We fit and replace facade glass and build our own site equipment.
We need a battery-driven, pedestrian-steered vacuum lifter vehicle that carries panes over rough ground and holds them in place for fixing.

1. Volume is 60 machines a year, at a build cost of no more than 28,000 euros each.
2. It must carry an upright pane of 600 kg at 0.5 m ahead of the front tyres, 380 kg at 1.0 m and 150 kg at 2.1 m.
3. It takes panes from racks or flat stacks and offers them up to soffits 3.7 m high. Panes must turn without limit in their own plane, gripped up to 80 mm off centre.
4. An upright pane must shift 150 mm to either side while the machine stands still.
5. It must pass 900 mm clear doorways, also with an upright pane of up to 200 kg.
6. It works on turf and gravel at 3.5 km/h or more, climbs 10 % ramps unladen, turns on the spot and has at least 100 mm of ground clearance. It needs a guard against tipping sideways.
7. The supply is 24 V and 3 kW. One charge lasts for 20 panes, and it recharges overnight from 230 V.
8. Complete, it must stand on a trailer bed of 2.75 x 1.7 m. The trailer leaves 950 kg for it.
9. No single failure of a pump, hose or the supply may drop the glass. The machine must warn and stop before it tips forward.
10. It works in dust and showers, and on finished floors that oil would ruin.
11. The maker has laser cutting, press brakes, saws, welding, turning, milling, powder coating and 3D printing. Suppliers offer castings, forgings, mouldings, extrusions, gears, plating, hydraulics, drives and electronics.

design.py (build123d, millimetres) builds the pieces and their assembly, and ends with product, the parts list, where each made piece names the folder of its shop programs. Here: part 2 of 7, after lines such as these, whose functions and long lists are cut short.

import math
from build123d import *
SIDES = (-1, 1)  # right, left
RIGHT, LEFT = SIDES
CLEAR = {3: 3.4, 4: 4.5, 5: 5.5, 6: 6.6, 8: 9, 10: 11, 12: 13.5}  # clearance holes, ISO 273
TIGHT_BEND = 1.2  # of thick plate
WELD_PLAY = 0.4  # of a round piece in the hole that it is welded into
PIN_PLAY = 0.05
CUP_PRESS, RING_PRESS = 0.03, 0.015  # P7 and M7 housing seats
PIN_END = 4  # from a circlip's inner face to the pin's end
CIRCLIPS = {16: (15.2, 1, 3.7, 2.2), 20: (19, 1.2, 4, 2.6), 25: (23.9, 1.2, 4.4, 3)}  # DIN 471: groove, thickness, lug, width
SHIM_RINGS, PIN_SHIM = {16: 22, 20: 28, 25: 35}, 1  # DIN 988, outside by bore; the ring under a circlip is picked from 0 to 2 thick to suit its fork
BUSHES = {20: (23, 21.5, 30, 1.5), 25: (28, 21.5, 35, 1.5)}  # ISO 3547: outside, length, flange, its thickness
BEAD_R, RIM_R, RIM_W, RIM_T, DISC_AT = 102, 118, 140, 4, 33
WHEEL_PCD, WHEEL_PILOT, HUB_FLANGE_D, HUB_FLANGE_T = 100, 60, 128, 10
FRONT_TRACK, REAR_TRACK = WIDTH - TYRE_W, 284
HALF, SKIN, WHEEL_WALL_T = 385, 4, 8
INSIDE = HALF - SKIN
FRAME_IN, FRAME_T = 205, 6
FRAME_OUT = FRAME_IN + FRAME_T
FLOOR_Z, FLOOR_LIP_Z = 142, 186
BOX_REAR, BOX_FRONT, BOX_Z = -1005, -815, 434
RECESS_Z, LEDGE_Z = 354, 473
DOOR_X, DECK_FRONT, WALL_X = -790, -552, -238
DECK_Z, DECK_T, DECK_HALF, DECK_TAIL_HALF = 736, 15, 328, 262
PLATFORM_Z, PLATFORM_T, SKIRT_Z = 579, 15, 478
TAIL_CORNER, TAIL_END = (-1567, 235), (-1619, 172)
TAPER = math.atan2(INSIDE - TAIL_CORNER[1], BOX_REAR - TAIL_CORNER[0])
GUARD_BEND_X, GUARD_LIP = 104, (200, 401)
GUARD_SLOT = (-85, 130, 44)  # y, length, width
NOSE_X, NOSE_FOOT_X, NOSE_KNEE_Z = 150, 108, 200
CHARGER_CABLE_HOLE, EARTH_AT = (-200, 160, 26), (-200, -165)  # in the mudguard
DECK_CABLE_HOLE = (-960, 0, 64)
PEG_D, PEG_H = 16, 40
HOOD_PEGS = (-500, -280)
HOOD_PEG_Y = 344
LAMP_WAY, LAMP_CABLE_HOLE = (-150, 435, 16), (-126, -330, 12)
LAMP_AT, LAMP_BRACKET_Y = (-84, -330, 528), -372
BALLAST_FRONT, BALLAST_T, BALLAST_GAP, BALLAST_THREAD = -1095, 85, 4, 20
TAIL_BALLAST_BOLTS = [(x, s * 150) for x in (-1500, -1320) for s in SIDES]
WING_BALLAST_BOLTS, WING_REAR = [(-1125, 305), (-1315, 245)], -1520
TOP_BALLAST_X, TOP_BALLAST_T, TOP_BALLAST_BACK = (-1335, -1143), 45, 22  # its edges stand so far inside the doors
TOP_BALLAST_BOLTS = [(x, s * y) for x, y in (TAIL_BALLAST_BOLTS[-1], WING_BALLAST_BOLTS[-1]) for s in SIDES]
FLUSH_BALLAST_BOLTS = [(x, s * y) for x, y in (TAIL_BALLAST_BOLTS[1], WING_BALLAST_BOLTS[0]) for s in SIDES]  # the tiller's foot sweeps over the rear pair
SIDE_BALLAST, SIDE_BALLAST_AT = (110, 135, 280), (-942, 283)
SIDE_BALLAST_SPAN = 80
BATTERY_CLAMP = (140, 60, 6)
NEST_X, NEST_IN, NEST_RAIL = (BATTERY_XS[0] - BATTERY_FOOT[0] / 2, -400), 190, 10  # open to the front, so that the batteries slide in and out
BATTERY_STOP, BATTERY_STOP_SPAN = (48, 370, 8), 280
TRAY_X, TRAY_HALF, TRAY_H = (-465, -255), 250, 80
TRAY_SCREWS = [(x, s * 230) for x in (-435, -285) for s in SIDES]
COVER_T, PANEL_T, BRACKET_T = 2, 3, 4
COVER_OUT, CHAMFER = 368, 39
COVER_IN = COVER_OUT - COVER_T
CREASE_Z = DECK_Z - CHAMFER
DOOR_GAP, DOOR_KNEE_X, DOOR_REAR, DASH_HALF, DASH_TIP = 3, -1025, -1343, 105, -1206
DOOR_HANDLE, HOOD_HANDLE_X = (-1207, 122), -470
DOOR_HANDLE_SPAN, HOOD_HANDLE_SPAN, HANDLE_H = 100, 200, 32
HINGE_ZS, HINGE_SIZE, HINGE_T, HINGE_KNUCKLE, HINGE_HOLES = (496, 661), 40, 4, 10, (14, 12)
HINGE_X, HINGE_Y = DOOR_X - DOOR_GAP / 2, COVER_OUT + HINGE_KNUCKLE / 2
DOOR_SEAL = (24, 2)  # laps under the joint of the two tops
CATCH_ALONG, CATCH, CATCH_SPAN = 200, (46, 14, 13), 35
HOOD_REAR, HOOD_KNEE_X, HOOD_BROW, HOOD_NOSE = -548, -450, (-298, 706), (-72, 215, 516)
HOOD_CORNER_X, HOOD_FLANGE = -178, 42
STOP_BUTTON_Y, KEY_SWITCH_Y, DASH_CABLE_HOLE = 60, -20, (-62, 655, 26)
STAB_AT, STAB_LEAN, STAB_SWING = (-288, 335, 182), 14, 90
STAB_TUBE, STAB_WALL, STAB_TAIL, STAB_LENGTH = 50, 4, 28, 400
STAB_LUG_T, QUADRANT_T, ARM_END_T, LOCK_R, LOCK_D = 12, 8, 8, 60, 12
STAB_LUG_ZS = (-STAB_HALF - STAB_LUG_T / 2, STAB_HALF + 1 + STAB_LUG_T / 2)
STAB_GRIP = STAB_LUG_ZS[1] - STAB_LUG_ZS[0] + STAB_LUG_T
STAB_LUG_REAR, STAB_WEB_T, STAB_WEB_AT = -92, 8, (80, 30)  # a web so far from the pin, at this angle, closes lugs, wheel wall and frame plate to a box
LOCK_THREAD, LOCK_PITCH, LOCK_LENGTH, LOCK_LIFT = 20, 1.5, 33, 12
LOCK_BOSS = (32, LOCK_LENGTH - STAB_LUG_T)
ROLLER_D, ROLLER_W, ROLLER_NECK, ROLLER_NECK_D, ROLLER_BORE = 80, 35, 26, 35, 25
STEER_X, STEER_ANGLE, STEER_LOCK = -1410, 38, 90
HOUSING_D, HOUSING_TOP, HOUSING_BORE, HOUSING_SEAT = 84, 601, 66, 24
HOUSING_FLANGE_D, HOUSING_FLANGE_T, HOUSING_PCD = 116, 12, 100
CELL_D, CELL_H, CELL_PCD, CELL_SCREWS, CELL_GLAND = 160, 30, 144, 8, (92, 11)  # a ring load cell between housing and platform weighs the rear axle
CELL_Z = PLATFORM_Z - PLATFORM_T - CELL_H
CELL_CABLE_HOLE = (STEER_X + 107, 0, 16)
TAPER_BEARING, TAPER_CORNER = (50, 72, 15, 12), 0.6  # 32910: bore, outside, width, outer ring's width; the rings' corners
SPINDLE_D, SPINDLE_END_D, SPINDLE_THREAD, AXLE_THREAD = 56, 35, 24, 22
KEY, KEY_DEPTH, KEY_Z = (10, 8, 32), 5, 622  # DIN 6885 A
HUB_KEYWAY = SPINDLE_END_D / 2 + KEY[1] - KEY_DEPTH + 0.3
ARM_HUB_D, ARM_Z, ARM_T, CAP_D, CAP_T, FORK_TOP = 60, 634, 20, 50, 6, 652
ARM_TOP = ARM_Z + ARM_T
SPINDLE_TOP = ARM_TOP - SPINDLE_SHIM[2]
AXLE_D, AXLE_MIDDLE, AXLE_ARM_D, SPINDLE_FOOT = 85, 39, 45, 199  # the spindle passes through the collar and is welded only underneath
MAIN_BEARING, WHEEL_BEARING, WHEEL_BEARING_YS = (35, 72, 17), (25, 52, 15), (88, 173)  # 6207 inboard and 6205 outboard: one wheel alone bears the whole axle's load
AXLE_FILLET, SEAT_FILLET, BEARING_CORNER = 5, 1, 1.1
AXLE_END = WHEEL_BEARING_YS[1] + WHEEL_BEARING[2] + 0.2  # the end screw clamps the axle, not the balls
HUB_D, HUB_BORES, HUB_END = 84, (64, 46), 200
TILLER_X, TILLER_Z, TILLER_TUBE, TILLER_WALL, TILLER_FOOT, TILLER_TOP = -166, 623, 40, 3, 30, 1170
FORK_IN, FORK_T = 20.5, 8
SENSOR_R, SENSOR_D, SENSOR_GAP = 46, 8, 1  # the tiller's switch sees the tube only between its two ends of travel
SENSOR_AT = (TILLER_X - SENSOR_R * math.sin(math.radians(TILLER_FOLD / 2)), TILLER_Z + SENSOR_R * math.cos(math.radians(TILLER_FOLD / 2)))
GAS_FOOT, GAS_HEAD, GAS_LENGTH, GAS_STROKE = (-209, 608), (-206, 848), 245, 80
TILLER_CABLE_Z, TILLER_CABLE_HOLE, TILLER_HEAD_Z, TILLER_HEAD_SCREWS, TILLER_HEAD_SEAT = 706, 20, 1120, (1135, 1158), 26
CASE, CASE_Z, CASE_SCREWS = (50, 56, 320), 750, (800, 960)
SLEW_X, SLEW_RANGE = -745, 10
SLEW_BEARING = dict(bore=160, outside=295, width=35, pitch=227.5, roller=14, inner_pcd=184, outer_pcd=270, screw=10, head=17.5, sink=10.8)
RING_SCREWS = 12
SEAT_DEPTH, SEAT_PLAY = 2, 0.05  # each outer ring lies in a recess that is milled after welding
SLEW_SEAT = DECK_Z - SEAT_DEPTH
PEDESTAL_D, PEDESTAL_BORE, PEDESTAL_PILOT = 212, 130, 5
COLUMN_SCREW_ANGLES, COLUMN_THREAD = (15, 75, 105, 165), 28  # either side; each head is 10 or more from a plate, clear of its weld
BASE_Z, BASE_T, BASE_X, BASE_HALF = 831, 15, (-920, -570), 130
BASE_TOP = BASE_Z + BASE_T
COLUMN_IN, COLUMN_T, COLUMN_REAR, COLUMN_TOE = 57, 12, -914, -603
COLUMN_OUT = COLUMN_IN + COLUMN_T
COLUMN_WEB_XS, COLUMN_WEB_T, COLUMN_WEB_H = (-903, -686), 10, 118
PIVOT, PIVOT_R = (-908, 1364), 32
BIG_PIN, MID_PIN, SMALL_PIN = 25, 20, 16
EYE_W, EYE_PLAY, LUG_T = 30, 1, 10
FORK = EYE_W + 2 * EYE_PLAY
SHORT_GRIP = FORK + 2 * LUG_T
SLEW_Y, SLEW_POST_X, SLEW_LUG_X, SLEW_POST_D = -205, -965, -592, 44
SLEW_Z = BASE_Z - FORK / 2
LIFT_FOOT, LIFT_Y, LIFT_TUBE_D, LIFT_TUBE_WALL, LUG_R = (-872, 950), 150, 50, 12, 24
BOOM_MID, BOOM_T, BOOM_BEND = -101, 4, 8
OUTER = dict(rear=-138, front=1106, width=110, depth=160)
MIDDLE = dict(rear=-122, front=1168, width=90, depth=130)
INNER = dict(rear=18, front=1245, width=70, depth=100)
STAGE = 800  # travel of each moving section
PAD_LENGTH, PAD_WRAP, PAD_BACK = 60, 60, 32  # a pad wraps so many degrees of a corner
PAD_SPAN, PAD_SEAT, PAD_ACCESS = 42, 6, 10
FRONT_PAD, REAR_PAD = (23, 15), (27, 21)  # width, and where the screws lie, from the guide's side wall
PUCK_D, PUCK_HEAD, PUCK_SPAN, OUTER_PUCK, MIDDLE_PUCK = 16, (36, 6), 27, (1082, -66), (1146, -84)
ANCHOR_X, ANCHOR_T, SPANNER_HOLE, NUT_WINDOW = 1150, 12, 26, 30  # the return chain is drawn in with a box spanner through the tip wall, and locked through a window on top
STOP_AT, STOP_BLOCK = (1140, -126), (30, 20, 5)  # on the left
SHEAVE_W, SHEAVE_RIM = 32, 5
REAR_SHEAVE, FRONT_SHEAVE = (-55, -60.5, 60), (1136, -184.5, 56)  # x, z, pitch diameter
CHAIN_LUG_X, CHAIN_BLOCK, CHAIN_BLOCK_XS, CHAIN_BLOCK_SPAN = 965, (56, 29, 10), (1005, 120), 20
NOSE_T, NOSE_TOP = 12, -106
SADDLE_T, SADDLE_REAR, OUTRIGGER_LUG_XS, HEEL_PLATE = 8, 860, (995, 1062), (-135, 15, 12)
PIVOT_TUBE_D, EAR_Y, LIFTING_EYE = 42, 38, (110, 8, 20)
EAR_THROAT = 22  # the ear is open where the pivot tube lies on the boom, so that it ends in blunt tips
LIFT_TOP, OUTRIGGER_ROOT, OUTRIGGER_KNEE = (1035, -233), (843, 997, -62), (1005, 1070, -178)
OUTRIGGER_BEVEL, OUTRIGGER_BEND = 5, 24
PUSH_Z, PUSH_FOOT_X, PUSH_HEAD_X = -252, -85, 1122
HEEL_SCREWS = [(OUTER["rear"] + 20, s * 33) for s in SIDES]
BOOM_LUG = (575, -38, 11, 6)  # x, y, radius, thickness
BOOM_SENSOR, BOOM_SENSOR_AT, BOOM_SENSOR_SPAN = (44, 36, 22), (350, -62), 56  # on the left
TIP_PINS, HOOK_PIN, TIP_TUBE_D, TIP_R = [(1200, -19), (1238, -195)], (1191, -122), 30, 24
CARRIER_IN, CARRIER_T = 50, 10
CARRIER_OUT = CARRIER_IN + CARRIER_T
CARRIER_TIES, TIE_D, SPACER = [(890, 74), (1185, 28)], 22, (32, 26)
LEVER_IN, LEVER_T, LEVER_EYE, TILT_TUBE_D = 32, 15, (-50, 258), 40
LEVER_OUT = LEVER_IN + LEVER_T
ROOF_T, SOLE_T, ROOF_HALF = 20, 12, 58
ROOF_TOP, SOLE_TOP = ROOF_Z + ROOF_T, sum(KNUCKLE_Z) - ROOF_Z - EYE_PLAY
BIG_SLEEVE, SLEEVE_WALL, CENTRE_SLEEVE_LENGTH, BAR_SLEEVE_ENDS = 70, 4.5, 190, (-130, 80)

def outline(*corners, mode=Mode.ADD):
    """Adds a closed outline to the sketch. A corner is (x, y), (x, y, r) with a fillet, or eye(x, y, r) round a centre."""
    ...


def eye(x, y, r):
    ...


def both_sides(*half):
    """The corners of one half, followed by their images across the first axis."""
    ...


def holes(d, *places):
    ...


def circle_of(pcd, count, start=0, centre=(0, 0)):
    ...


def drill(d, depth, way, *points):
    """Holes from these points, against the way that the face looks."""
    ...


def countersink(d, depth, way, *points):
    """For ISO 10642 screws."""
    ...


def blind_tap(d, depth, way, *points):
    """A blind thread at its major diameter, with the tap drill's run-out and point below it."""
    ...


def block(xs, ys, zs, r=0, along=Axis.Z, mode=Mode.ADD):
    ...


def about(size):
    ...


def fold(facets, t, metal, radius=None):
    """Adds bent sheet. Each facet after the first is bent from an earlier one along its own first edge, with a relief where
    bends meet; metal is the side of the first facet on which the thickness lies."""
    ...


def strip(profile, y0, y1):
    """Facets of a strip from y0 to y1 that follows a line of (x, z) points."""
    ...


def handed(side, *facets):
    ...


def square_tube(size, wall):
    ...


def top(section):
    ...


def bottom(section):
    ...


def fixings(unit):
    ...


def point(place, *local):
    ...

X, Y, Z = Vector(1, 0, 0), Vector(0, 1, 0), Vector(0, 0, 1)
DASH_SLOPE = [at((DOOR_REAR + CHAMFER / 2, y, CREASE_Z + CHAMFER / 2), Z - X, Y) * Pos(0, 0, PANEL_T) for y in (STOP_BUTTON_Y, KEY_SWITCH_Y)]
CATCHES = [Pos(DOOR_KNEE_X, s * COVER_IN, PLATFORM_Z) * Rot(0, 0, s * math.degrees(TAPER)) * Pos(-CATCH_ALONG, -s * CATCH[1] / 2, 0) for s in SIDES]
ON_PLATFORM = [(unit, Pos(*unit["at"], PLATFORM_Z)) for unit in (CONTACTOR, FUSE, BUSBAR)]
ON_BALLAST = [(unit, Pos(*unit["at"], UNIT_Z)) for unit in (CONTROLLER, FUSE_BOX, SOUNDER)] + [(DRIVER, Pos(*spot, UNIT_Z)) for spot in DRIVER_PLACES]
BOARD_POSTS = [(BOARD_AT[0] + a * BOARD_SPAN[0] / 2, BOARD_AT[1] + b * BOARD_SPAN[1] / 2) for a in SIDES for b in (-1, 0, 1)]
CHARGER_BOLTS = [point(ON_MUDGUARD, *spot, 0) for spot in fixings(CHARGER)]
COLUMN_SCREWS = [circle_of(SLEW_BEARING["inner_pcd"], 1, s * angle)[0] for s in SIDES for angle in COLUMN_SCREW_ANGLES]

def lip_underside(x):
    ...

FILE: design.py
def make_platform():
    with BuildPart() as plate:
        with BuildSketch():
            outline(*both_sides((BOX_REAR, INSIDE), TAIL_CORNER, (*TAIL_END, 12)))
            holes(HOUSING_D + 4, (STEER_X, 0))
            holes(8, *circle_of(CELL_PCD, CELL_SCREWS, 22.5, (STEER_X, 0)))
            holes(CELL_CABLE_HOLE[2], CELL_CABLE_HOLE[:2])
            holes(CLEAR[12], *TOP_BALLAST_BOLTS)
            holes(6, *[point(place, *spot, 0)[:2] for unit, place in ON_PLATFORM for spot in fixings(unit)])
            holes(4, *BOARD_POSTS)
            holes(3, *[point(place, s * CATCH_SPAN / 2, 0, 0)[:2] for place in CATCHES for s in SIDES])
        extrude(amount=-PLATFORM_T)
        countersink(12, PLATFORM_T, Z, *[(x, y, 0) for x, y in FLUSH_BALLAST_BOLTS])
    return plate.part


def make_deck():
    with BuildPart() as plate:
        with BuildSketch():
            outline(*both_sides((DECK_FRONT, DECK_HALF), (DOOR_X, DECK_HALF), (DOOR_X, DECK_TAIL_HALF), (BOX_REAR, DECK_TAIL_HALF, 10)))
            holes(SLEW_BEARING["pitch"] + SLEW_BEARING["roller"], (SLEW_X, 0))
            holes(10, *circle_of(SLEW_BEARING["outer_pcd"], RING_SCREWS, 0, (SLEW_X, 0)))
            holes(DECK_CABLE_HOLE[2], DECK_CABLE_HOLE[:2])
        extrude(amount=-DECK_T)
        drill(SLEW_BEARING["outside"] + SEAT_PLAY, SEAT_DEPTH, Z, (SLEW_X, 0, 0))
    return plate.part


def make_mudguard():
    under, corner = LEDGE_Z - SKIN, 0.6
    tip, ear = (GUARD_LIP[0], lip_underside(GUARD_LIP[0])), GUARD_BEND_X + corner * (GUARD_LIP[0] - GUARD_BEND_X)
    middle = (GUARD_BEND_X + GUARD_LIP[0]) / 2 + 4
    with BuildPart() as guard:
        fold([*strip([(WALL_X, under), (GUARD_BEND_X, under)], -HALF, HALF),
              [(GUARD_BEND_X, -HALF, under), (GUARD_BEND_X, HALF, under), (ear, HALF, lip_underside(ear)), (tip[0], HALF - 25, tip[1]), (tip[0], 25 - HALF, tip[1]), (ear, -HALF, lip_underside(ear))]], SKIN, Z)
        with BuildSketch(Plane((middle, GUARD_SLOT[0], lip_underside(middle)), Y, (under - tip[1], 0, tip[0] - GUARD_BEND_X))):
            SlotOverall(*GUARD_SLOT[1:])
        extrude(amount=2 * SKIN, both=True, mode=Mode.SUBTRACT)
        for x, y, d in (LAMP_CABLE_HOLE, CHARGER_CABLE_HOLE):
            drill(d, SKIN, Z, (x, y, LEDGE_Z))
        drill(CLEAR[6], SKIN, Z, *CHARGER_BOLTS, (*EARTH_AT, LEDGE_Z))
    return guard.part


def make_nose_plate():
    with BuildPart() as plate:
        fold(strip([(NOSE_X, lip_underside(NOSE_X)), (NOSE_X, NOSE_KNEE_Z), (NOSE_FOOT_X, FLOOR_Z)], -FRAME_IN, FRAME_IN), SKIN, -X)
    return plate.part


def hinge_screws(side, leaf):
    """Where a hinge's screws meet the outer face of the side panel (leaf 1) or of the door (leaf -1)."""
    return [(HINGE_X + leaf * HINGE_HOLES[0], side * COVER_OUT, z + s * HINGE_HOLES[1]) for z in HINGE_ZS for s in SIDES]


def make_side_panel(side):
    y, brow, seat = COVER_OUT - PANEL_T, DECK_Z - 2, 0.1
    crease = brow - (y - DECK_HALF)
    with BuildPart() as panel:
        fold(handed(side, [(DOOR_X, y, BOX_Z + seat), (DECK_FRONT, y, LEDGE_Z + seat), (DECK_FRONT, y, crease), (DOOR_X, y, crease)],
                    [(DOOR_X, y, crease), (DECK_FRONT, y, crease), (DECK_FRONT, DECK_HALF, brow), (DOOR_X, DECK_HALF, brow)]), PANEL_T, Y * side)
        drill(CLEAR[4], PANEL_T, Y * side, *hinge_screws(side, 1))
    return panel.part


def make_right_panel():
    return make_side_panel(RIGHT)


def make_left_panel():
    return make_side_panel(LEFT)


def make_dash():
    brow = DOOR_REAR + CHAMFER
    with BuildPart() as dash:
        fold([*strip([(DOOR_REAR, PLATFORM_Z), (DOOR_REAR, CREASE_Z), (brow, DECK_Z)], -DASH_HALF, DASH_HALF),
              [(brow, -DASH_HALF, DECK_Z), (brow, DASH_HALF, DECK_Z), (brow + 4, DASH_HALF, DECK_Z), (DASH_TIP, 0, DECK_Z), (brow + 4, -DASH_HALF, DECK_Z)]], PANEL_T, -X)
        drill(22.3, PANEL_T, Z - X, *[place.position for place in DASH_SLOPE])  # IEC 60947-5-1 panel hole
        drill(DASH_CABLE_HOLE[2], PANEL_T, X, (DOOR_REAR, *DASH_CABLE_HOLE[:2]))
    return dash.part


def make_lamp_bracket():
    x, y, z = LAMP_AT
    with BuildPart() as bracket:
        fold([[(x - 80, LAMP_BRACKET_Y, LEDGE_Z), (x + 30, LAMP_BRACKET_Y, LEDGE_Z), (x + 30, LAMP_BRACKET_Y, z), (x - 26, LAMP_BRACKET_Y, z), (x - 26, LAMP_BRACKET_Y, z - 15), (x - 66, LAMP_BRACKET_Y, z - 32)],
              [(x - 26, LAMP_BRACKET_Y, z), (x + 30, LAMP_BRACKET_Y, z), (x + 30, y + 18, z), (x - 26, y + 18, z)]], BRACKET_T, Y)
        drill(CLEAR[8], BRACKET_T, Z, LAMP_AT)
    return bracket.part


def make_peg():
    with BuildPart() as peg:
        Cylinder(PEG_D / 2, PEG_H, align=(Align.CENTER, Align.CENTER, Align.MIN))
        chamfer(peg.edges().sort_by(Axis.Z)[-1], 2)
    return peg.part


def make_slew_post():
    shoulder = SLEW_Z - EYE_W / 2 - DECK_Z
    with BuildPart() as post:
        with BuildSketch(Plane.XZ):
            outline((0, 0), (SLEW_POST_D / 2, 0), (SLEW_POST_D / 2, shoulder - 2), (SLEW_POST_D / 2 - 2, shoulder), ((MID_PIN - PIN_PLAY) / 2, shoulder), *pin_end(MID_PIN, shoulder + EYE_W + 0.5))
        revolve(axis=Axis.Z)
    return post.part


def make_tail_ballast():
    half, rear = FRAME_IN - BALLAST_GAP, TAIL_END[0] + BALLAST_GAP + 2
    with BuildPart() as slab:
        with BuildSketch():
            outline(*both_sides((BALLAST_FRONT, half, 15), (rear + 26, half, 15), (rear, TAIL_END[1] - BALLAST_GAP, 15)))
            outline(eye(STEER_X, 0, CELL_D / 2 + BALLAST_GAP), eye(*CELL_CABLE_HOLE), mode=Mode.SUBTRACT)  # round the load cell and its lead
        extrude(amount=-BALLAST_T)
        blind_tap(12, BALLAST_THREAD, Z, *[(x, y, 0) for x, y in TAIL_BALLAST_BOLTS])
    return slab.part


def make_wing_ballast(side):
    def flank(x):
        return x, side * (INSIDE - BALLAST_GAP - (BOX_REAR - x) * math.tan(TAPER)), 10

    inner = side * (FRAME_OUT + BALLAST_GAP)
    with BuildPart() as slab:
        with BuildSketch():
            outline((BALLAST_FRONT, inner, 10), flank(BALLAST_FRONT), flank(WING_REAR), (WING_REAR, inner, 10))
        extrude(amount=-BALLAST_T)
        blind_tap(12, BALLAST_THREAD, Z, *[(x, side * y, 0) for x, y in WING_BALLAST_BOLTS])
    return slab.part


def make_right_ballast():
    return make_wing_ballast(RIGHT)


def make_left_ballast():
    return make_wing_ballast(LEFT)


def make_side_ballast():
    with BuildPart() as slab:
        with BuildSketch(Plane.YZ):
            with Locations((0, SIDE_BALLAST[2] / 2)):
                RectangleRounded(*SIDE_BALLAST[1:], 12)
        extrude(amount=SIDE_BALLAST[0] / 2, both=True)
        blind_tap(12, BALLAST_THREAD, -Z, *[(0, y, 0) for y in about(SIDE_BALLAST_SPAN)])
    return slab.part


def make_top_ballast():
    with BuildPart() as slab:
        with BuildSketch():
            outline(*both_sides(*[(x, COVER_IN - TOP_BALLAST_BACK - (DOOR_KNEE_X - x) * math.tan(TAPER), 10) for x in TOP_BALLAST_X]))
            holes(CLEAR[12], *TOP_BALLAST_BOLTS)
            holes(CELL_CABLE_HOLE[2] + 8, CELL_CABLE_HOLE[:2])
        extrude(amount=TOP_BALLAST_T)
        blind_tap(6, 10, Z, *[(*point(place, *spot, 0)[:2], TOP_BALLAST_T) for unit, place in ON_BALLAST for spot in fixings(unit)])
    return slab.part


def make_battery_nest():
    (rear, front), outside = NEST_X, NEST_IN + NEST_RAIL
    with BuildPart() as nest:
        with BuildSketch():
            outline(*both_sides((rear - 16, outside, 4), (front, outside), (front, outside - 4), (front - 30, NEST_IN), (rear, NEST_IN, 4)))
        extrude(amount=BATTERY_STOP[2])
    return nest.part


def make_battery_stop():
    with BuildPart() as bar:
        with BuildSketch():
            RectangleRounded(*BATTERY_STOP[:2], 4)
            with Locations(*[(0, y) for y in about(BATTERY_STOP_SPAN)]):
                SlotOverall(3 * CLEAR[8], CLEAR[8], mode=Mode.SUBTRACT)  # pushed up to the cases, whatever their size
        extrude(amount=BATTERY_STOP[2])
    return bar.part


def make_battery_clamp():
    with BuildPart() as clamp:
        with BuildSketch():
            RectangleRounded(*BATTERY_CLAMP[:2], 8)
            holes(CLEAR[8], (0, 0))
        extrude(amount=BATTERY_CLAMP[2])
    return clamp.part


def make_tool_tray():
    z, corners = LEDGE_Z + COVER_T, both_sides((TRAY_X[1], TRAY_HALF), (TRAY_X[0], TRAY_HALF))
    with BuildPart() as tray:
        fold([[(*c, z) for c in corners], *([(*a, z), (*b, z), (*b, z + TRAY_H), (*a, z + TRAY_H)] for a, b in zip(corners, corners[1:] + corners[:1]))], COVER_T, -Z)
        drill(CLEAR[4], COVER_T, Z, *[(x, y, z) for x, y in TRAY_SCREWS])
    return tray.part


# ---------------------------------------------------------------- covers

def door_lines():
    """The door's plan from its hinge to the dash, at the crease and at the top."""
    front, top_y, top_rear = DOOR_X - DOOR_GAP, COVER_IN - CHAMFER, DOOR_REAR + CHAMFER
    top_knee, end = DOOR_KNEE_X + CHAMFER * math.tan(TAPER / 2), DASH_HALF + DOOR_GAP
    return ([(front, COVER_IN), (DOOR_KNEE_X, COVER_IN), (DOOR_REAR, COVER_IN - (DOOR_KNEE_X - DOOR_REAR) * math.tan(TAPER)), (DOOR_REAR, end)],
            [(front, top_y), (top_knee, top_y), (top_rear, top_y - (top_knee - top_rear) * math.tan(TAPER)), (top_rear, end)])


def make_door_side(side):
    (front, knee, corner, end), sill, low, step = door_lines()[0], PLATFORM_Z + DOOR_GAP, BOX_Z + DOOR_GAP, BOX_REAR + DOOR_GAP
    with BuildPart() as door:
        fold(handed(side, [(*knee, sill), (*knee, CREASE_Z), (*corner, CREASE_Z), (*corner, sill)],
                    [(*knee, sill), (*knee, CREASE_Z), (*front, CREASE_Z), (*front, low), (step, COVER_IN, low), (step, COVER_IN, sill)],
                    [(*corner, sill), (*corner, CREASE_Z), (*end, CREASE_Z), (*end, sill)]), COVER_T, Y * side)
        fillet(door.edges().filter_by(Axis.Y).group_by(Axis.Z)[0], 8)
        drill(CLEAR[4], COVER_T, Y * side, *hinge_screws(side, -1))
    return door.part


def make_door_top(side):
    crease, brow = door_lines()
    notch_x, notch_y, middle = BOX_REAR - DOOR_GAP, DECK_TAIL_HALF + DOOR_GAP, DOOR_GAP / 2
    plan = [*brow, (brow[3][0] + 8, brow[3][1]), (DASH_TIP + 6, middle), (notch_x, middle), (notch_x, notch_y), (brow[0][0], notch_y)]
    with BuildPart() as door:
        fold(handed(side, [(*c, DECK_Z) for c in plan], *([(*brow[k], DECK_Z), (*brow[k + 1], DECK_Z), (*crease[k + 1], CREASE_Z), (*crease[k], CREASE_Z)] for k in range(3))), COVER_T, Z)
        drill(CLEAR[6], COVER_T, -Z, *[(DOOR_HANDLE[0] + s * DOOR_HANDLE_SPAN / 2, side * DOOR_HANDLE[1], DECK_Z) for s in SIDES])
    return door.part


def make_right_door_side():
    return make_door_side(RIGHT)


def make_left_door_side():
    return make_door_side(LEFT)


def make_right_door_top():
    return make_door_top(RIGHT)


def make_left_door_top():
    return make_door_top(LEFT)


def make_door_seal():
    with BuildPart() as seal:
        block((DASH_TIP + 8, BOX_REAR - DOOR_GAP), about(DOOR_SEAL[0]), (DECK_Z - DOOR_SEAL[1], DECK_Z))
    return seal.part


def hood_lines():
    """The hood's left half from the rear to the nose: the edge of its top, and the top edge of its side."""
    y = COVER_IN - CHAMFER
    brow = [Vector(HOOD_REAR, y, DECK_Z), Vector(HOOD_KNEE_X, y, DECK_Z), Vector(HOOD_BROW[0], y, HOOD_BROW[1]), Vector(HOOD_NOSE)]
    crease = [Vector(HOOD_REAR, COVER_IN, CREASE_Z), Vector(HOOD_KNEE_X, COVER_IN, CREASE_Z)]
    crease.append(crease[1] + (brow[2] - brow[1]) * 1.12)
    normal = (crease[2] - brow[2]).cross(brow[3] - brow[2])
    crease.append(Vector(HOOD_CORNER_X, COVER_IN, crease[2].Z - normal.X * (HOOD_CORNER_X - crease[2].X) / normal.Z))
    return [tuple(p) for p in brow], [tuple(p) for p in crease]


def make_hood_top():
    brow, crease = hood_lines()
    spine = [*brow, (*HOOD_NOSE[:2], LEDGE_Z + 5)]
    with BuildPart() as hood:
        across = [[(a[0], -a[1], a[2]), a, b, (b[0], -b[1], b[2])] for a, b in zip(spine, spine[1:])]
        fold(across + [f for s in SIDES for f in handed(s, *([brow[k], brow[k + 1], crease[k + 1], crease[k]] for k in range(3)))], COVER_T, Z)
        drill(CLEAR[6], COVER_T, -Z, *[(HOOD_HANDLE_X, s * HOOD_HANDLE_SPAN / 2, DECK_Z) for s in SIDES])
    return hood.part


def make_hood_side(side):
    crease, seat, sill = hood_lines()[1], LEDGE_Z + COVER_T, LEDGE_Z + 5
    flange_front, flange_y = HOOD_CORNER_X - 60, COVER_IN - HOOD_FLANGE
    with BuildPart() as hood:
        fold(handed(side, [(HOOD_REAR, COVER_IN, seat), *crease, (HOOD_CORNER_X, COVER_IN, seat)],
                    [(HOOD_CORNER_X, COVER_IN, sill), crease[3], HOOD_NOSE, (*HOOD_NOSE[:2], sill)],
                    [(HOOD_REAR, COVER_IN, seat), (flange_front, COVER_IN, seat), (flange_front, flange_y, seat), (HOOD_REAR, flange_y, seat)]), COVER_T, Y * side)
        drill(PEG_D + 1, COVER_T, Z, *[(x, side * HOOD_PEG_Y, seat) for x in HOOD_PEGS])
    return hood.part


def make_right_hood_side():
    return make_hood_side(RIGHT)


def make_left_hood_side():
    return make_hood_side(LEFT)


# ---------------------------------------------------------------- pins

def pin_end(d, z):
    """The corners of a pin's end whose circlip has its inner face at z."""
    r, (groove, thick, _, _) = (d - PIN_PLAY) / 2, CIRCLIPS[d]
    return (r, z), (groove / 2, z), (groove / 2, z + thick + 0.1), (r, z + thick + 0.1), (r, z + PIN_END - 0.8), (r - 0.8, z + PIN_END), (0, z + PIN_END)


def make_pin(d, grip):
    with BuildPart() as pin:
        with BuildSketch(Plane.XZ):
            outline(*both_sides(*pin_end(d, grip / 2 + 0.2)))
        revolve(axis=Axis.Z)
    return pin.part

FORKS = {"Boom pin": (BIG_PIN, 2 * COLUMN_OUT), "Lift pin": (BIG_PIN, 2 * LIFT_Y + SHORT_GRIP), "Actuator pin": (BIG_PIN, SHORT_GRIP), "Nose pin": (BIG_PIN, MIDDLE["width"] + 2 * NOSE_T),
         "Carrier pin": (BIG_PIN, 2 * CARRIER_OUT), "Lever pin": (BIG_PIN, 2 * LEVER_OUT), "Tilt pin": (MID_PIN, 2 * CARRIER_OUT), "Slew pin": (MID_PIN, BASE_T + FORK + LUG_T),
         "Fork pin": (SMALL_PIN, 2 * (FORK_IN + FORK_T)), "Stabiliser pin": (BIG_PIN, STAB_GRIP), "Swing pin": (BIG_PIN, ROOF_TOP - SOLE_TOP + SOLE_T),
         "Crossbar pin": (SMALL_PIN, BIG_SLEEVE)}
PINS = {**{name: (d, width + 2 * PIN_SHIM) for name, (d, width) in FORKS.items()}, "Sheave pin": (SMALL_PIN, MIDDLE["width"] + 0.6)}


def make_boom_pin():
    return make_pin(*PINS["Boom pin"])


def make_lift_pin():
    return make_pin(*PINS["Lift pin"])


def make_actuator_pin():
    return make_pin(*PINS["Actuator pin"])


def make_tilt_pin():
    return make_pin(*PINS["Tilt pin"])


def make_carrier_pin():
    return make_pin(*PINS["Carrier pin"])


def make_lever_pin():
    return make_pin(*PINS["Lever pin"])


def make_sheave_pin():
    return make_pin(*PINS["Sheave pin"])


def make_nose_pin():
    return make_pin(*PINS["Nose pin"])


def make_slew_pin():
    return make_pin(*PINS["Slew pin"])


def make_fork_pin():
    return make_pin(*PINS["Fork pin"])


def make_stabiliser_pin():
    return make_pin(*PINS["Stabiliser pin"])


def make_swing_pin():
    return make_pin(*PINS["Swing pin"])


def make_crossbar_pin():
    return make_pin(*PINS["Crossbar pin"])


def make_sleeve(length):
    with BuildPart() as sleeve:
        with BuildSketch():
            Circle(SPACER[0] / 2)
            holes(SPACER[1], (0, 0))
        extrude(amount=length / 2, both=True)
    return sleeve.part


def make_carrier_sleeve():
    return make_sleeve(CARRIER_IN - FORK / 2)


def make_lever_sleeve():
    return make_sleeve(LEVER_IN - FORK / 2)


def make_nose_sleeve():
    return make_sleeve((MIDDLE["width"] - FORK) / 2)


# ---------------------------------------------------------------- stabilisers

STAB_WALL_X = WALL_X - WHEEL_WALL_T - STAB_AT[0]


def to_frame_plate(z):
    """How far inboard of the leaning pin the frame plate lies, at a height along the pin."""
    lean = math.radians(STAB_LEAN)
    return (STAB_AT[1] - FRAME_OUT + z * math.sin(lean)) / math.cos(lean)


def make_leg_lug(z):
    inboard = to_frame_plate(z - STAB_LUG_T / 2)
    with BuildPart() as lug:
        with BuildSketch():
            outline((STAB_WALL_X, -42), (STAB_WALL_X, inboard), (STAB_LUG_REAR, inboard), (STAB_LUG_REAR, -20, 15), (0, -42))
            holes(BIG_PIN, (0, 0))
        extrude(amount=STAB_LUG_T / 2, both=True)
    return lug.part


def make_stabiliser_lug():
    return make_leg_lug(STAB_LUG_ZS[0])


def make_lock_lug():
    with BuildPart() as lug:
        add(make_leg_lug(STAB_LUG_ZS[1]))
        drill(LOCK_THREAD + 0.5, STAB_LUG_T, Z, (-LOCK_R, 0, STAB_LUG_T / 2))
    return lug.part


def make_stabiliser_web():
    back, angle = STAB_WEB_AT[0] + STAB_WEB_T / 2, math.radians(STAB_WEB_AT[1])
    start, low, high = (back * math.sin(angle) - STAB_WALL_X) / math.cos(angle), STAB_LUG_ZS[0] + STAB_LUG_T / 2, STAB_LUG_ZS[1] - STAB_LUG_T / 2
    with BuildPart() as web:
        with BuildSketch(Plane.XZ):
            outline((start, high), (start, low), *[((to_frame_plate(z) - back * math.cos(angle)) / math.sin(angle), z) for z in (low, high)])
        extrude(amount=STAB_WEB_T / 2, both=True)
    return web.part


def make_lock_boss():
    with BuildPart() as boss:
        with BuildSketch():
            Circle(LOCK_BOSS[0] / 2)
            holes(LOCK_THREAD, (0, 0))
        extrude(amount=LOCK_BOSS[1])
    return boss.part


def make_stabiliser_arm():
    with BuildPart() as arm:
        with BuildSketch(Plane.YZ.offset(STAB_TAIL)):
            square_tube(STAB_TUBE, STAB_WALL)
        extrude(amount=-STAB_TAIL - STAB_LENGTH)
        drill(BIG_PIN, STAB_TUBE, Z, (0, 0, STAB_TUBE / 2))
        drill(LOCK_D + 0.5, STAB_WALL, Z, (-LOCK_R, 0, STAB_TUBE / 2))
    return arm.part


def make_quadrant():
    with BuildPart() as plate:
        with BuildSketch():
            outline(eye(0, 0, STAB_TUBE / 2), eye(0, LOCK_R, 15), eye(-LOCK_R, 0, 15))
            holes(BIG_PIN, (0, 0))
            holes(LOCK_D + 0.5, (-LOCK_R, 0), (0, LOCK_R))
        extrude(amount=QUADRANT_T / 2, both=True)
    return plate.part


def make_arm_end():
    with BuildPart() as plate:
        with BuildSketch():
            RectangleRounded(STAB_TUBE, STAB_TUBE, 2 * STAB_WALL)
            holes(ROLLER_NECK_D + WELD_PLAY, (0, 0))
        extrude(amount=ARM_END_T)
    return plate.part


def make_roller_axle():
    shoulder, r = ARM_END_T + ROLLER_NECK, ROLLER_NECK_D / 2
    with BuildPart() as axle:
        with BuildSketch(Plane.XZ):
            outline((0, 0), (r - 1, 0), (r, 1), (r, shoulder), ((ROLLER_BORE - PIN_PLAY) / 2, shoulder), *pin_end(ROLLER_BORE, shoulder + 2 * ROLLER_W + 0.5))
        revolve(axis=Axis.Z)
    return axle.part


# ---------------------------------------------------------------- steering

LOWER_SEAT, UPPER_SEAT = SKIRT_Z + HOUSING_SEAT, HOUSING_TOP - HOUSING_SEAT


def make_steering_housing():
    r, seat, bore, flange, under = HOUSING_D / 2, (TAPER_BEARING[1] - CUP_PRESS) / 2, HOUSING_BORE / 2, HOUSING_FLANGE_D / 2, CELL_Z - HOUSING_FLANGE_T
    with BuildPart() as housing:
        with BuildSketch(Plane.XZ):
            outline((seat + 1, SKIRT_Z), (r - 1, SKIRT_Z), (r, SKIRT_Z + 1), (r, under), (flange - 1, under), (flange, under + 1), (flange, CELL_Z), (r, CELL_Z),
                    (r, HOUSING_TOP - 1), (r - 1, HOUSING_TOP), (seat + 1, HOUSING_TOP), (seat, HOUSING_TOP - 1), (seat, UPPER_SEAT), (bore, UPPER_SEAT),
                    (bore, LOWER_SEAT), (seat, LOWER_SEAT), (seat, SKIRT_Z + 1))
        revolve(axis=Axis.Z)
        drill(CLEAR[8], HOUSING_FLANGE_T, Z, *[(x, y, CELL_Z) for x, y in circle_of(HOUSING_PCD, CELL_SCREWS)])
    return housing.part


def make_spindle():
    foot, shoulder, step = SPINDLE_FOOT, LOWER_SEAT - TAPER_BEARING[2], UPPER_SEAT + TAPER_BEARING[2] - 1
    r, seat, end = SPINDLE_D / 2, TAPER_BEARING[0] / 2, (SPINDLE_END_D - 2 * PIN_PLAY) / 2
    with BuildPart() as spindle:
        with BuildSketch(Plane.XZ):
            outline((0, foot), (r - 3, foot), (r, foot + 3), (r, shoulder - 1), (r - 1, shoulder), (seat, shoulder, TAPER_CORNER), (seat, step - 1), (seat - 1, step), (end, step),
                    (end, SPINDLE_TOP - 1), (end - 1, SPINDLE_TOP), (0, SPINDLE_TOP))
        revolve(axis=Axis.Z)
        blind_tap(12, SPINDLE_THREAD, Z, (0, 0, SPINDLE_TOP))
        with BuildSketch(Plane.YZ.offset(SPINDLE_END_D / 2 - KEY_DEPTH)):
            with Locations((0, KEY_Z)):
                SlotOverall(KEY[2], KEY[0], rotation=90)
        extrude(amount=KEY[1], mode=Mode.SUBTRACT)
    return spindle.part


def make_rear_axle():
    r, arm, main, seat, end = AXLE_D / 2, AXLE_ARM_D / 2, MAIN_BEARING[0] / 2, WHEEL_BEARING[0] / 2, AXLE_END
    shoulder, step = WHEEL_BEARING_YS[0], WHEEL_BEARING_YS[1] - 2
    lead = shoulder + MAIN_BEARING[2] + 1
    with BuildPart() as axle:
        with BuildSketch(Plane.XZ):
            outline(*both_sides((r, AXLE_MIDDLE - 2), (r - 2, AXLE_MIDDLE), (arm, AXLE_MIDDLE, AXLE_FILLET), (arm, shoulder - 1), (arm - 1, shoulder), (main, shoulder, SEAT_FILLET),
                                (main, lead), (main - 0.5, lead + 2), (main - 0.5, step - 1), (main - 1.5, step), (seat, step, SEAT_FILLET), (seat, end - 1), (seat - 1, end), (0, end)))
        revolve(axis=Axis.Z)
        for s in SIDES:
            blind_tap(10, AXLE_THREAD, Z * s, (0, 0, s * end))
        drill(SPINDLE_D + CUP_PRESS, AXLE_D, X, (r, 0, 0))
    return axle.part


def make_wheel_hub():
    face, inner, end = REAR_TRACK / 2 + DISC_AT, WHEEL_BEARING_YS[0], HUB_END
    r, flange, pilot, ledge = HUB_D / 2, HUB_FLANGE_D / 2, WHEEL_PILOT / 2 - 0.1, inner + MAIN_BEARING[2]
    (main, seat), (wide, bore) = ((bearing[1] - RING_PRESS) / 2 for bearing in (MAIN_BEARING, WHEEL_BEARING)), (d / 2 for d in HUB_BORES)
    with BuildPart() as hub:
        with BuildSketch(Plane.XZ):
            outline((main + 1, inner - 1), (r - 1, inner - 1), (r, inner), (r, face - HUB_FLANGE_T - 4), (flange - 1, face - HUB_FLANGE_T - 4), (flange, face - HUB_FLANGE_T - 3), (flange, face), (pilot, face),
                    (pilot, end - 1), (pilot - 1, end), (seat + 1, end), (seat, end - 1), (seat, WHEEL_BEARING_YS[1]), (bore, WHEEL_BEARING_YS[1]),
                    (bore, face - HUB_FLANGE_T), (wide, face - HUB_FLANGE_T - wide + bore), (wide, ledge), (main, ledge), (main, inner))
        revolve(axis=Axis.Z)
        drill(12, HUB_FLANGE_T + 4, Z, *[(x, y, face) for x, y in circle_of(WHEEL_PCD, 4)])
    return hub.part


def make_arm_hub():
    foot, r, nose, bore = UPPER_SEAT + TAPER_BEARING[2], ARM_HUB_D / 2, SPINDLE_D / 2, SPINDLE_END_D / 2
    with BuildPart() as hub:
        with BuildSketch(Plane.XZ):
            outline((bore + 1, foot), (nose - 1, foot), (nose, foot + 1), (nose, HOUSING_TOP + 3), (r, HOUSING_TOP + 3), (r, ARM_TOP), (bore + 1, ARM_TOP), (bore, ARM_TOP - 1), (bore, foot + 1))
        revolve(axis=Axis.Z)
        block((0, HUB_KEYWAY), about(KEY[0]), (foot, ARM_TOP), mode=Mode.SUBTRACT)
    return hub.part


def make_spindle_cap():
    with BuildPart() as cap:
        with BuildSketch():
            Circle(CAP_D / 2)
            holes(CLEAR[12], (0, 0))
        extrude(amount=CAP_T)
    return cap.part


def make_steering_arm():
    stop = TILLER_X + TILLER_TUBE / 2
    with BuildPart() as arm:
        with BuildSketch():
            outline((stop, FORK_IN), (stop, -FORK_IN), (-62, -FORK_IN), eye(0, 0, 44), (-62, FORK_IN))
            holes(ARM_HUB_D + WELD_PLAY, (0, 0))
        extrude(amount=ARM_T)
    return arm.part


def make_tiller_fork():
    low = GAS_FOOT[1] - 12
    with BuildPart() as cheek:
        with BuildSketch(Plane.XZ):
            outline((-68, low, 5), (-68, FORK_TOP, 5), (TILLER_X + 6, FORK_TOP, 15), eye(*SENSOR_AT, 11), (GAS_FOOT[0] - 14, GAS_FOOT[1] + 10, 8), (GAS_FOOT[0] - 14, low, 5))
            holes(SMALL_PIN, (TILLER_X, TILLER_Z))
            holes(6, GAS_FOOT)
            holes(SENSOR_D, SENSOR_AT)
        extrude(amount=FORK_T / 2, both=True)
    return cheek.part


def make_tiller_tube():
    half = TILLER_TUBE / 2
    with BuildPart() as tube:
        with BuildSketch(Plane.XY.offset(TILLER_Z - TILLER_FOOT)):
            square_tube(TILLER_TUBE, TILLER_WALL)
        extrude(amount=TILLER_TOP - TILLER_Z + TILLER_FOOT)
        drill(SMALL_PIN, TILLER_TUBE, Y, (0, half, TILLER_Z))
        drill(TILLER_CABLE_HOLE, TILLER_WALL, X, (half, 0, TILLER_CABLE_Z))
        drill(CLEAR[6], TILLER_WALL, X, *[(half, 0, z) for z in CASE_SCREWS])
        drill(12, TILLER_WALL, -X, *[(-half, 0, z) for z in CASE_SCREWS])  # for the screws' heads
        drill(CLEAR[6], TILLER_TUBE, -X, *[(-half, 0, z) for z in TILLER_HEAD_SCREWS])
    return tube.part


def make_spring_lug():
    x, z = GAS_HEAD[0] - TILLER_X, GAS_HEAD[1]
    with BuildPart() as lug:
        with BuildSketch(Plane.XZ):
            outline(eye(x, z, 13), (8, z - 6, 4), (8, z + 30, 4))
            holes(6, (x, z))
        extrude(amount=FORK_T / 2, both=True)
    return lug.part


# ---------------------------------------------------------------- column

def make_pedestal():
    foot, r, bore = SLEW_SEAT + SLEW_BEARING["width"], PEDESTAL_D / 2, PEDESTAL_BORE / 2
    pilot = (SLEW_BEARING["bore"] - 0.05) / 2
    with BuildPart() as ring:
        with BuildSketch(Plane.XZ):
            outline((bore, foot - PEDESTAL_PILOT), (pilot - 1, foot - PEDESTAL_PILOT), (pilot, foot - PEDESTAL_PILOT + 1), (pilot, foot), (r - 1, foot), (r, foot + 1),
                    (r, BASE_Z - 1), (r - 1, BASE_Z), (bore, BASE_Z))
        revolve(axis=Axis.Z)
        with Locations(*[(x, y, BASE_Z) for x, y in circle_of(SLEW_BEARING["inner_pcd"], RING_SCREWS)]):
            CounterBoreHole(CLEAR[10] / 2, SLEW_BEARING["head"] / 2, SLEW_BEARING["sink"])
        blind_tap(12, COLUMN_THREAD, Z, *[(x, y, BASE_Z) for x, y in COLUMN_SCREWS])
    return ring.part


def make_column_base():
    (rear, front), ear = BASE_X, SLEW_Y - LUG_R
    with BuildPart() as plate:
        with BuildSketch():
            outline((rear, BASE_HALF, 40), (rear, -BASE_HALF, 40), (SLEW_LUG_X - 45, -BASE_HALF, 20), (SLEW_LUG_X - LUG_R, ear, 12), (front + 22, ear, 4), (front + 22, -BASE_HALF), (front, BASE_HALF, 40))
            holes(CLEAR[12], *[(SLEW_X + x, y) for x, y in COLUMN_SCREWS])
            holes(MID_PIN, (SLEW_LUG_X, SLEW_Y))
        extrude(amount=BASE_T)
    return plate.part


def make_slew_lug():
    z, web = BASE_Z - FORK, SLEW_LUG_X + LUG_R + 8
    with BuildPart() as lug:
        fold(strip([(SLEW_LUG_X - LUG_R + 4, z), (web, z), (web, BASE_Z)], SLEW_Y - LUG_R + 2, SLEW_Y + LUG_R - 2), LUG_T, -Z, TIGHT_BEND * LUG_T)
        drill(MID_PIN, LUG_T, Z, (SLEW_LUG_X, SLEW_Y, z))
    return lug.part


def make_column_side():
    with BuildPart() as plate:
        with BuildSketch(Plane.XZ):
            outline((COLUMN_REAR, BASE_TOP), (COLUMN_TOE, BASE_TOP), (-673, 980), (-785, 1213), eye(*PIVOT, PIVOT_R), (-939, 1249), (COLUMN_REAR, 1128, 80))
            holes(BIG_PIN, PIVOT)
            holes(LIFT_TUBE_D + WELD_PLAY, LIFT_FOOT)
        extrude(amount=COLUMN_T / 2, both=True)
    return plate.part


def make_column_web():
    with BuildPart() as web:
        with BuildSketch(Plane.YZ):
            Rectangle(2 * COLUMN_IN, COLUMN_WEB_H, align=(Align.CENTER, Align.MIN))
        extrude(amount=COLUMN_WEB_T / 2, both=True)
    return web.part


def make_bush_tube(outside, bore, length, pin):
    """A tube with a seat for a flanged bush at each end."""
    seat, deep = BUSHES[pin][0] / 2, length / 2 - BUSHES[pin][1] - 1
    with BuildPart() as tube:
        with BuildSketch(Plane.XZ):
            outline(*both_sides((outside / 2, length / 2 - 1), (outside / 2 - 1, length / 2), (seat + 0.7, length / 2), (seat, length / 2 - 0.7), (seat, deep), (bore / 2, deep)))
        revolve(axis=Axis.Z)
    return tube.part


def make_bored_tube(outside, length, pin):
    """A tube that is welded right over its two flanged bushes, and bored through to their size afterwards."""
    seat = BUSHES[pin][0] / 2
    with BuildPart() as tube:
        with BuildSketch(Plane.XZ):
            outline(*both_sides((outside / 2, length / 2 - 1), (outside / 2 - 1, length / 2), (seat + 0.7, length / 2), (seat, length / 2 - 0.7)))
        revolve(axis=Axis.Z)
    return tube.part


LIFT_TUBE_LENGTH = 2 * (LIFT_Y - FORK / 2 - BUSHES[BIG_PIN][3]) + 1
TILT_TUBE_LENGTH = 2 * (CARRIER_IN - BUSHES[MID_PIN][3]) - 1


def make_lift_tube():
    return make_bush_tube(LIFT_TUBE_D, LIFT_TUBE_D - 2 * LIFT_TUBE_WALL, LIFT_TUBE_LENGTH, BIG_PIN)


def make_lift_cheek():
    x, y, rear = LIFT_FOOT[0], LIFT_Y + FORK / 2, COLUMN_REAR
    with BuildPart() as cheek:
        fold([[(x + LUG_R, y, -LUG_R), (x + LUG_R, y, LUG_R), (rear, y, LUG_R), (rear, y, -LUG_R)],
              [(rear, y, -LUG_R), (rear, y, LUG_R), (rear, COLUMN_IN, LUG_R), (rear, COLUMN_IN, -LUG_R)]], LUG_T, Y, TIGHT_BEND * LUG_T)
        fillet(cheek.edges().filter_by(Axis.Y).group_by(Axis.X)[-1], LUG_R - 1)
        drill(BIG_PIN, LUG_T, -Y, (x, y, 0))
    return cheek.part


# ---------------------------------------------------------------- boom

def channel(section, up):
    """Adds the upper (1) or lower (-1) folded half of a boom section."""
    z, half, ends = BOOM_MID + up * section["depth"] / 2, section["width"] / 2, (section["rear"], section["front"])
    fold([[(ends[0], -half, z), (ends[1], -half, z), (ends[1], half, z), (ends[0], half, z)],
          *([(ends[0], s * half, z), (ends[1], s * half, z), (ends[1], s * half, BOOM_MID), (ends[0], s * half, BOOM_MID)] for s in SIDES)], BOOM_T, Z * -up, BOOM_BEND)


CORNERS = [(s, up) for up in (1, -1) for s in SIDES]
STOP_BLOCK_X = STOP_AT[0] - 4 - STAGE - STOP_BLOCK[0] / 2


def pad_screws(section, guide, pad, x, up):
    """Where the screws of the pads in a guide's two upper or lower corners meet a section's outside."""
    y = guide["width"] / 2 - BOOM_T - pad[1]
    return [(x + a * PAD_SPAN / 2, s * y, BOOM_MID + up * section["depth"] / 2) for s in SIDES for a in SIDES]


def front_pad_screws(section, up):
    return pad_screws(section, section, FRONT_PAD, section["front"] - PAD_BACK, up)


def rear_pad_screws(section, up):
    return pad_screws(section, OUTER if section is MIDDLE else MIDDLE, REAR_PAD, section["rear"] + PAD_BACK, up)


def front_pad_holes(section, up):
    countersink(4, BOOM_T, Z * up, *front_pad_screws(section, up))


def anchor_screws(x, z):
    return [(x + s * CHAIN_BLOCK_SPAN / 2, 0, z) for s in SIDES]


def side_holes(d, section, x, z, sides=SIDES):
    for s in sides:
        drill(d, BOOM_T, Y * s, (x, s * section["width"] / 2, z))


def puck_holes(section, x, z):
    side_holes(PUCK_D + 0.2, section, x, z)
    for s in SIDES:
        side_holes(4, section, x + s * PUCK_SPAN / 2, z)


def sheave_slot(sheave, z, reach):
    with BuildSketch(Plane.XY.offset(z)) as slot:
        with Locations((sheave[0], 0)):
            RectangleRounded(2 * reach, SHEAVE_W + 1, 2)
    extrude(slot.sketch, amount=BOOM_T, both=True, mode=Mode.SUBTRACT)


def make_outer_boom():
    with BuildPart() as half:
        channel(OUTER, 1)
        front_pad_holes(OUTER, 1)
        puck_holes(OUTER, *OUTER_PUCK)
        drill(CLEAR[8], BOOM_T, Z, *anchor_screws(CHAIN_BLOCK_XS[0], top(OUTER)))
        drill(4, BOOM_T, Z, *[(x, y, top(OUTER)) for x, y in HEEL_SCREWS])
        for x in about(BOOM_SENSOR_SPAN):
            side_holes(4, OUTER, BOOM_SENSOR_AT[0] + x, BOOM_SENSOR_AT[1], [LEFT])
    return half.part


def make_outer_bottom():
    with BuildPart() as half:
        channel(OUTER, -1)
        front_pad_holes(OUTER, -1)
    return half.part


def make_boom_lug():
    x, _, r, thick = BOOM_LUG
    with BuildPart() as lug:
        with BuildSketch(Plane.XZ):
            outline((x - 2 * r, bottom(OUTER)), eye(x, bottom(OUTER) - r, r), (x + 2 * r, bottom(OUTER)))
            holes(10, (x, bottom(OUTER) - r))
        extrude(amount=thick / 2, both=True)
    return lug.part


def make_middle_top():
    with BuildPart() as half:
        channel(MIDDLE, 1)
        front_pad_holes(MIDDLE, 1)
        drill(4, BOOM_T, Z, *rear_pad_screws(MIDDLE, 1))
        puck_holes(MIDDLE, *MIDDLE_PUCK)
        side_holes(SMALL_PIN, MIDDLE, *REAR_SHEAVE[:2])
        sheave_slot(REAR_SHEAVE, top(MIDDLE), 32)
    return half.part


def make_middle_bottom():
    with BuildPart() as half:
        channel(MIDDLE, -1)
        front_pad_holes(MIDDLE, -1)
        drill(4, BOOM_T, -Z, *rear_pad_screws(MIDDLE, -1))
        side_holes(CLEAR[8], MIDDLE, *STOP_AT, [LEFT])
        sheave_slot(FRONT_SHEAVE, bottom(MIDDLE), 28)
    return half.part


def make_inner_top():
    with BuildPart() as half:
        channel(INNER, 1)
        drill(4, BOOM_T, Z, *rear_pad_screws(INNER, 1))
        block((ANCHOR_X - NUT_WINDOW, ANCHOR_X), about(NUT_WINDOW), (top(INNER) - BOOM_T, top(INNER)), 6, mode=Mode.SUBTRACT)
    return half.part


def make_inner_bottom():
    with BuildPart() as half:
        channel(INNER, -1)
        drill(4, BOOM_T, -Z, *rear_pad_screws(INNER, -1))
        side_holes(TIP_TUBE_D + 0.5, INNER, *HOOK_PIN)
    return half.part


def make_stop_block():
    with BuildPart() as stop:
        with BuildSketch(Plane.XZ):
            RectangleRounded(*STOP_BLOCK[:2], 2)
        extrude(amount=-STOP_BLOCK[2])
    return stop.part


def make_pivot_tube():
    return make_bored_tube(PIVOT_TUBE_D, OUTER["width"], BIG_PIN)


def make_boom_ear():
    z, (x, high, r) = top(OUTER), LIFTING_EYE
    with BuildPart() as ear:
        with BuildSketch(Plane.XZ):
            outline((-58, z), (x + r + 8, z), eye(x, high, r), (x - 24, z + 16), (42, z + 16), eye(0, 0, PIVOT_R))
            holes(PIVOT_TUBE_D + WELD_PLAY, (0, 0))
            with Locations((0, z)):
                Rectangle(EAR_THROAT, PIVOT_TUBE_D, mode=Mode.SUBTRACT)
            holes(18, (x, high))
        extrude(amount=LUG_T / 2, both=True)
    return ear.part


def outrigger_underside(y):
    root, knee = OUTER["width"] / 2, LIFT_Y + FORK / 2
    return OUTRIGGER_ROOT[2] + (OUTRIGGER_KNEE[2] - OUTRIGGER_ROOT[2]) * (y - root) / (knee - root)


def make_outrigger(side, bevel=True):
    wall, y, (x, z) = OUTER["width"] / 2, LIFT_Y + FORK / 2, LIFT_TOP
    (r0, r1, _), (k0, k1, low), root = OUTRIGGER_ROOT, OUTRIGGER_KNEE, wall - OUTRIGGER_BEVEL
    high = outrigger_underside(root)
    with BuildPart() as plate:
        fold(handed(side, [(r0, root, high), (r1, root, high), (k1, y, low), (k0, y, low)],
                    [(k0, y, low), (k1, y, low), (k1, y, z - LUG_R), (k0, y, z - LUG_R)]), LUG_T, Z, OUTRIGGER_BEND)
        fillet(plate.edges().filter_by(Axis.Y).group_by(Axis.Z)[0], 18)
        drill(BIG_PIN, LUG_T, Y * -side, (x, side * y, z))
        if bevel:
            split(bisect_by=Plane((0, side * wall, 0), z_dir=Y * side))
    return plate.part


def make_right_outrigger():
    return make_outrigger(RIGHT)


def make_left_outrigger():
    return make_outrigger(LEFT)


OUTRIGGER_WEB_X, SADDLE_Z = 1000, bottom(OUTER) - SADDLE_T


def make_outrigger_web():
    root, end = OUTER["width"] / 2, LIFT_Y - FORK / 2 - LUG_T
    with BuildPart() as web:
        with BuildSketch(Plane.YZ):
            outline((root, outrigger_underside(root)), (end, outrigger_underside(end)), (end, bottom(OUTER)), (root, bottom(OUTER)))
        extrude(amount=LUG_T / 2, both=True)
    return web.part


def make_outrigger_lug():
    z, (rear, front) = outrigger_underside(LIFT_Y - FORK / 2), OUTRIGGER_LUG_XS
    with BuildPart() as lug:
        with BuildSketch(Plane.XZ):
            outline((rear, z), (rear, SADDLE_Z - 8), (LIFT_TOP[0] - LUG_R, SADDLE_Z - 18, 10), eye(*LIFT_TOP, LUG_R), (front, SADDLE_Z), (front, bottom(OUTER) + 4), (LIFT_TOP[0] + 10, z))
            holes(BIG_PIN, LIFT_TOP)
        extrude(amount=LUG_T / 2, both=True)
    return lug.part


def make_saddle():
    half, root, (start, end, _) = LIFT_Y + FORK / 2 - 1, OUTER["width"] / 2 - BOOM_T, OUTRIGGER_KNEE
    with BuildPart() as plate:
        with BuildSketch():
            outline(*both_sides((SADDLE_REAR, root, 10), (start, half), (end, half), (end, LIFT_Y - FORK - LUG_T, 10), (OUTER["front"], root, 10)))
            with Locations(*[(sum(OUTRIGGER_LUG_XS) / 2, s * (LIFT_Y - (FORK + LUG_T) / 2)) for s in SIDES]):
                Rectangle(OUTRIGGER_LUG_XS[1] - OUTRIGGER_LUG_XS[0] + WELD_PLAY, LUG_T + WELD_PLAY, mode=Mode.SUBTRACT)
            holes(PAD_ACCESS, *[spot[:2] for spot in front_pad_screws(OUTER, -1)])
        extrude(amount=SADDLE_T)
    return plate.part


def make_heel_plate():
    rear, front, thick = HEEL_PLATE
    with BuildPart() as plate:
        with BuildSketch():
            outline(*both_sides((rear, OUTER["width"] / 2 - BOOM_T, 6), (front, OUTER["width"] / 2 - BOOM_T, 6)))
        extrude(amount=-thick)
    return plate.part


def make_heel_lug():
    z = bottom(OUTER) - HEEL_PLATE[2]
    with BuildPart() as lug:
        with BuildSketch(Plane.XZ):
            outline((HEEL_PLATE[0] + 5, z), eye(PUSH_FOOT_X, PUSH_Z, LUG_R), (PUSH_FOOT_X + LUG_R + 2, z))
            holes(BIG_PIN, (PUSH_FOOT_X, PUSH_Z))
        extrude(amount=LUG_T / 2, both=True)
    return lug.part


CHAIN_RUN_Z = FRONT_SHEAVE[1] - FRONT_SHEAVE[2] / 2
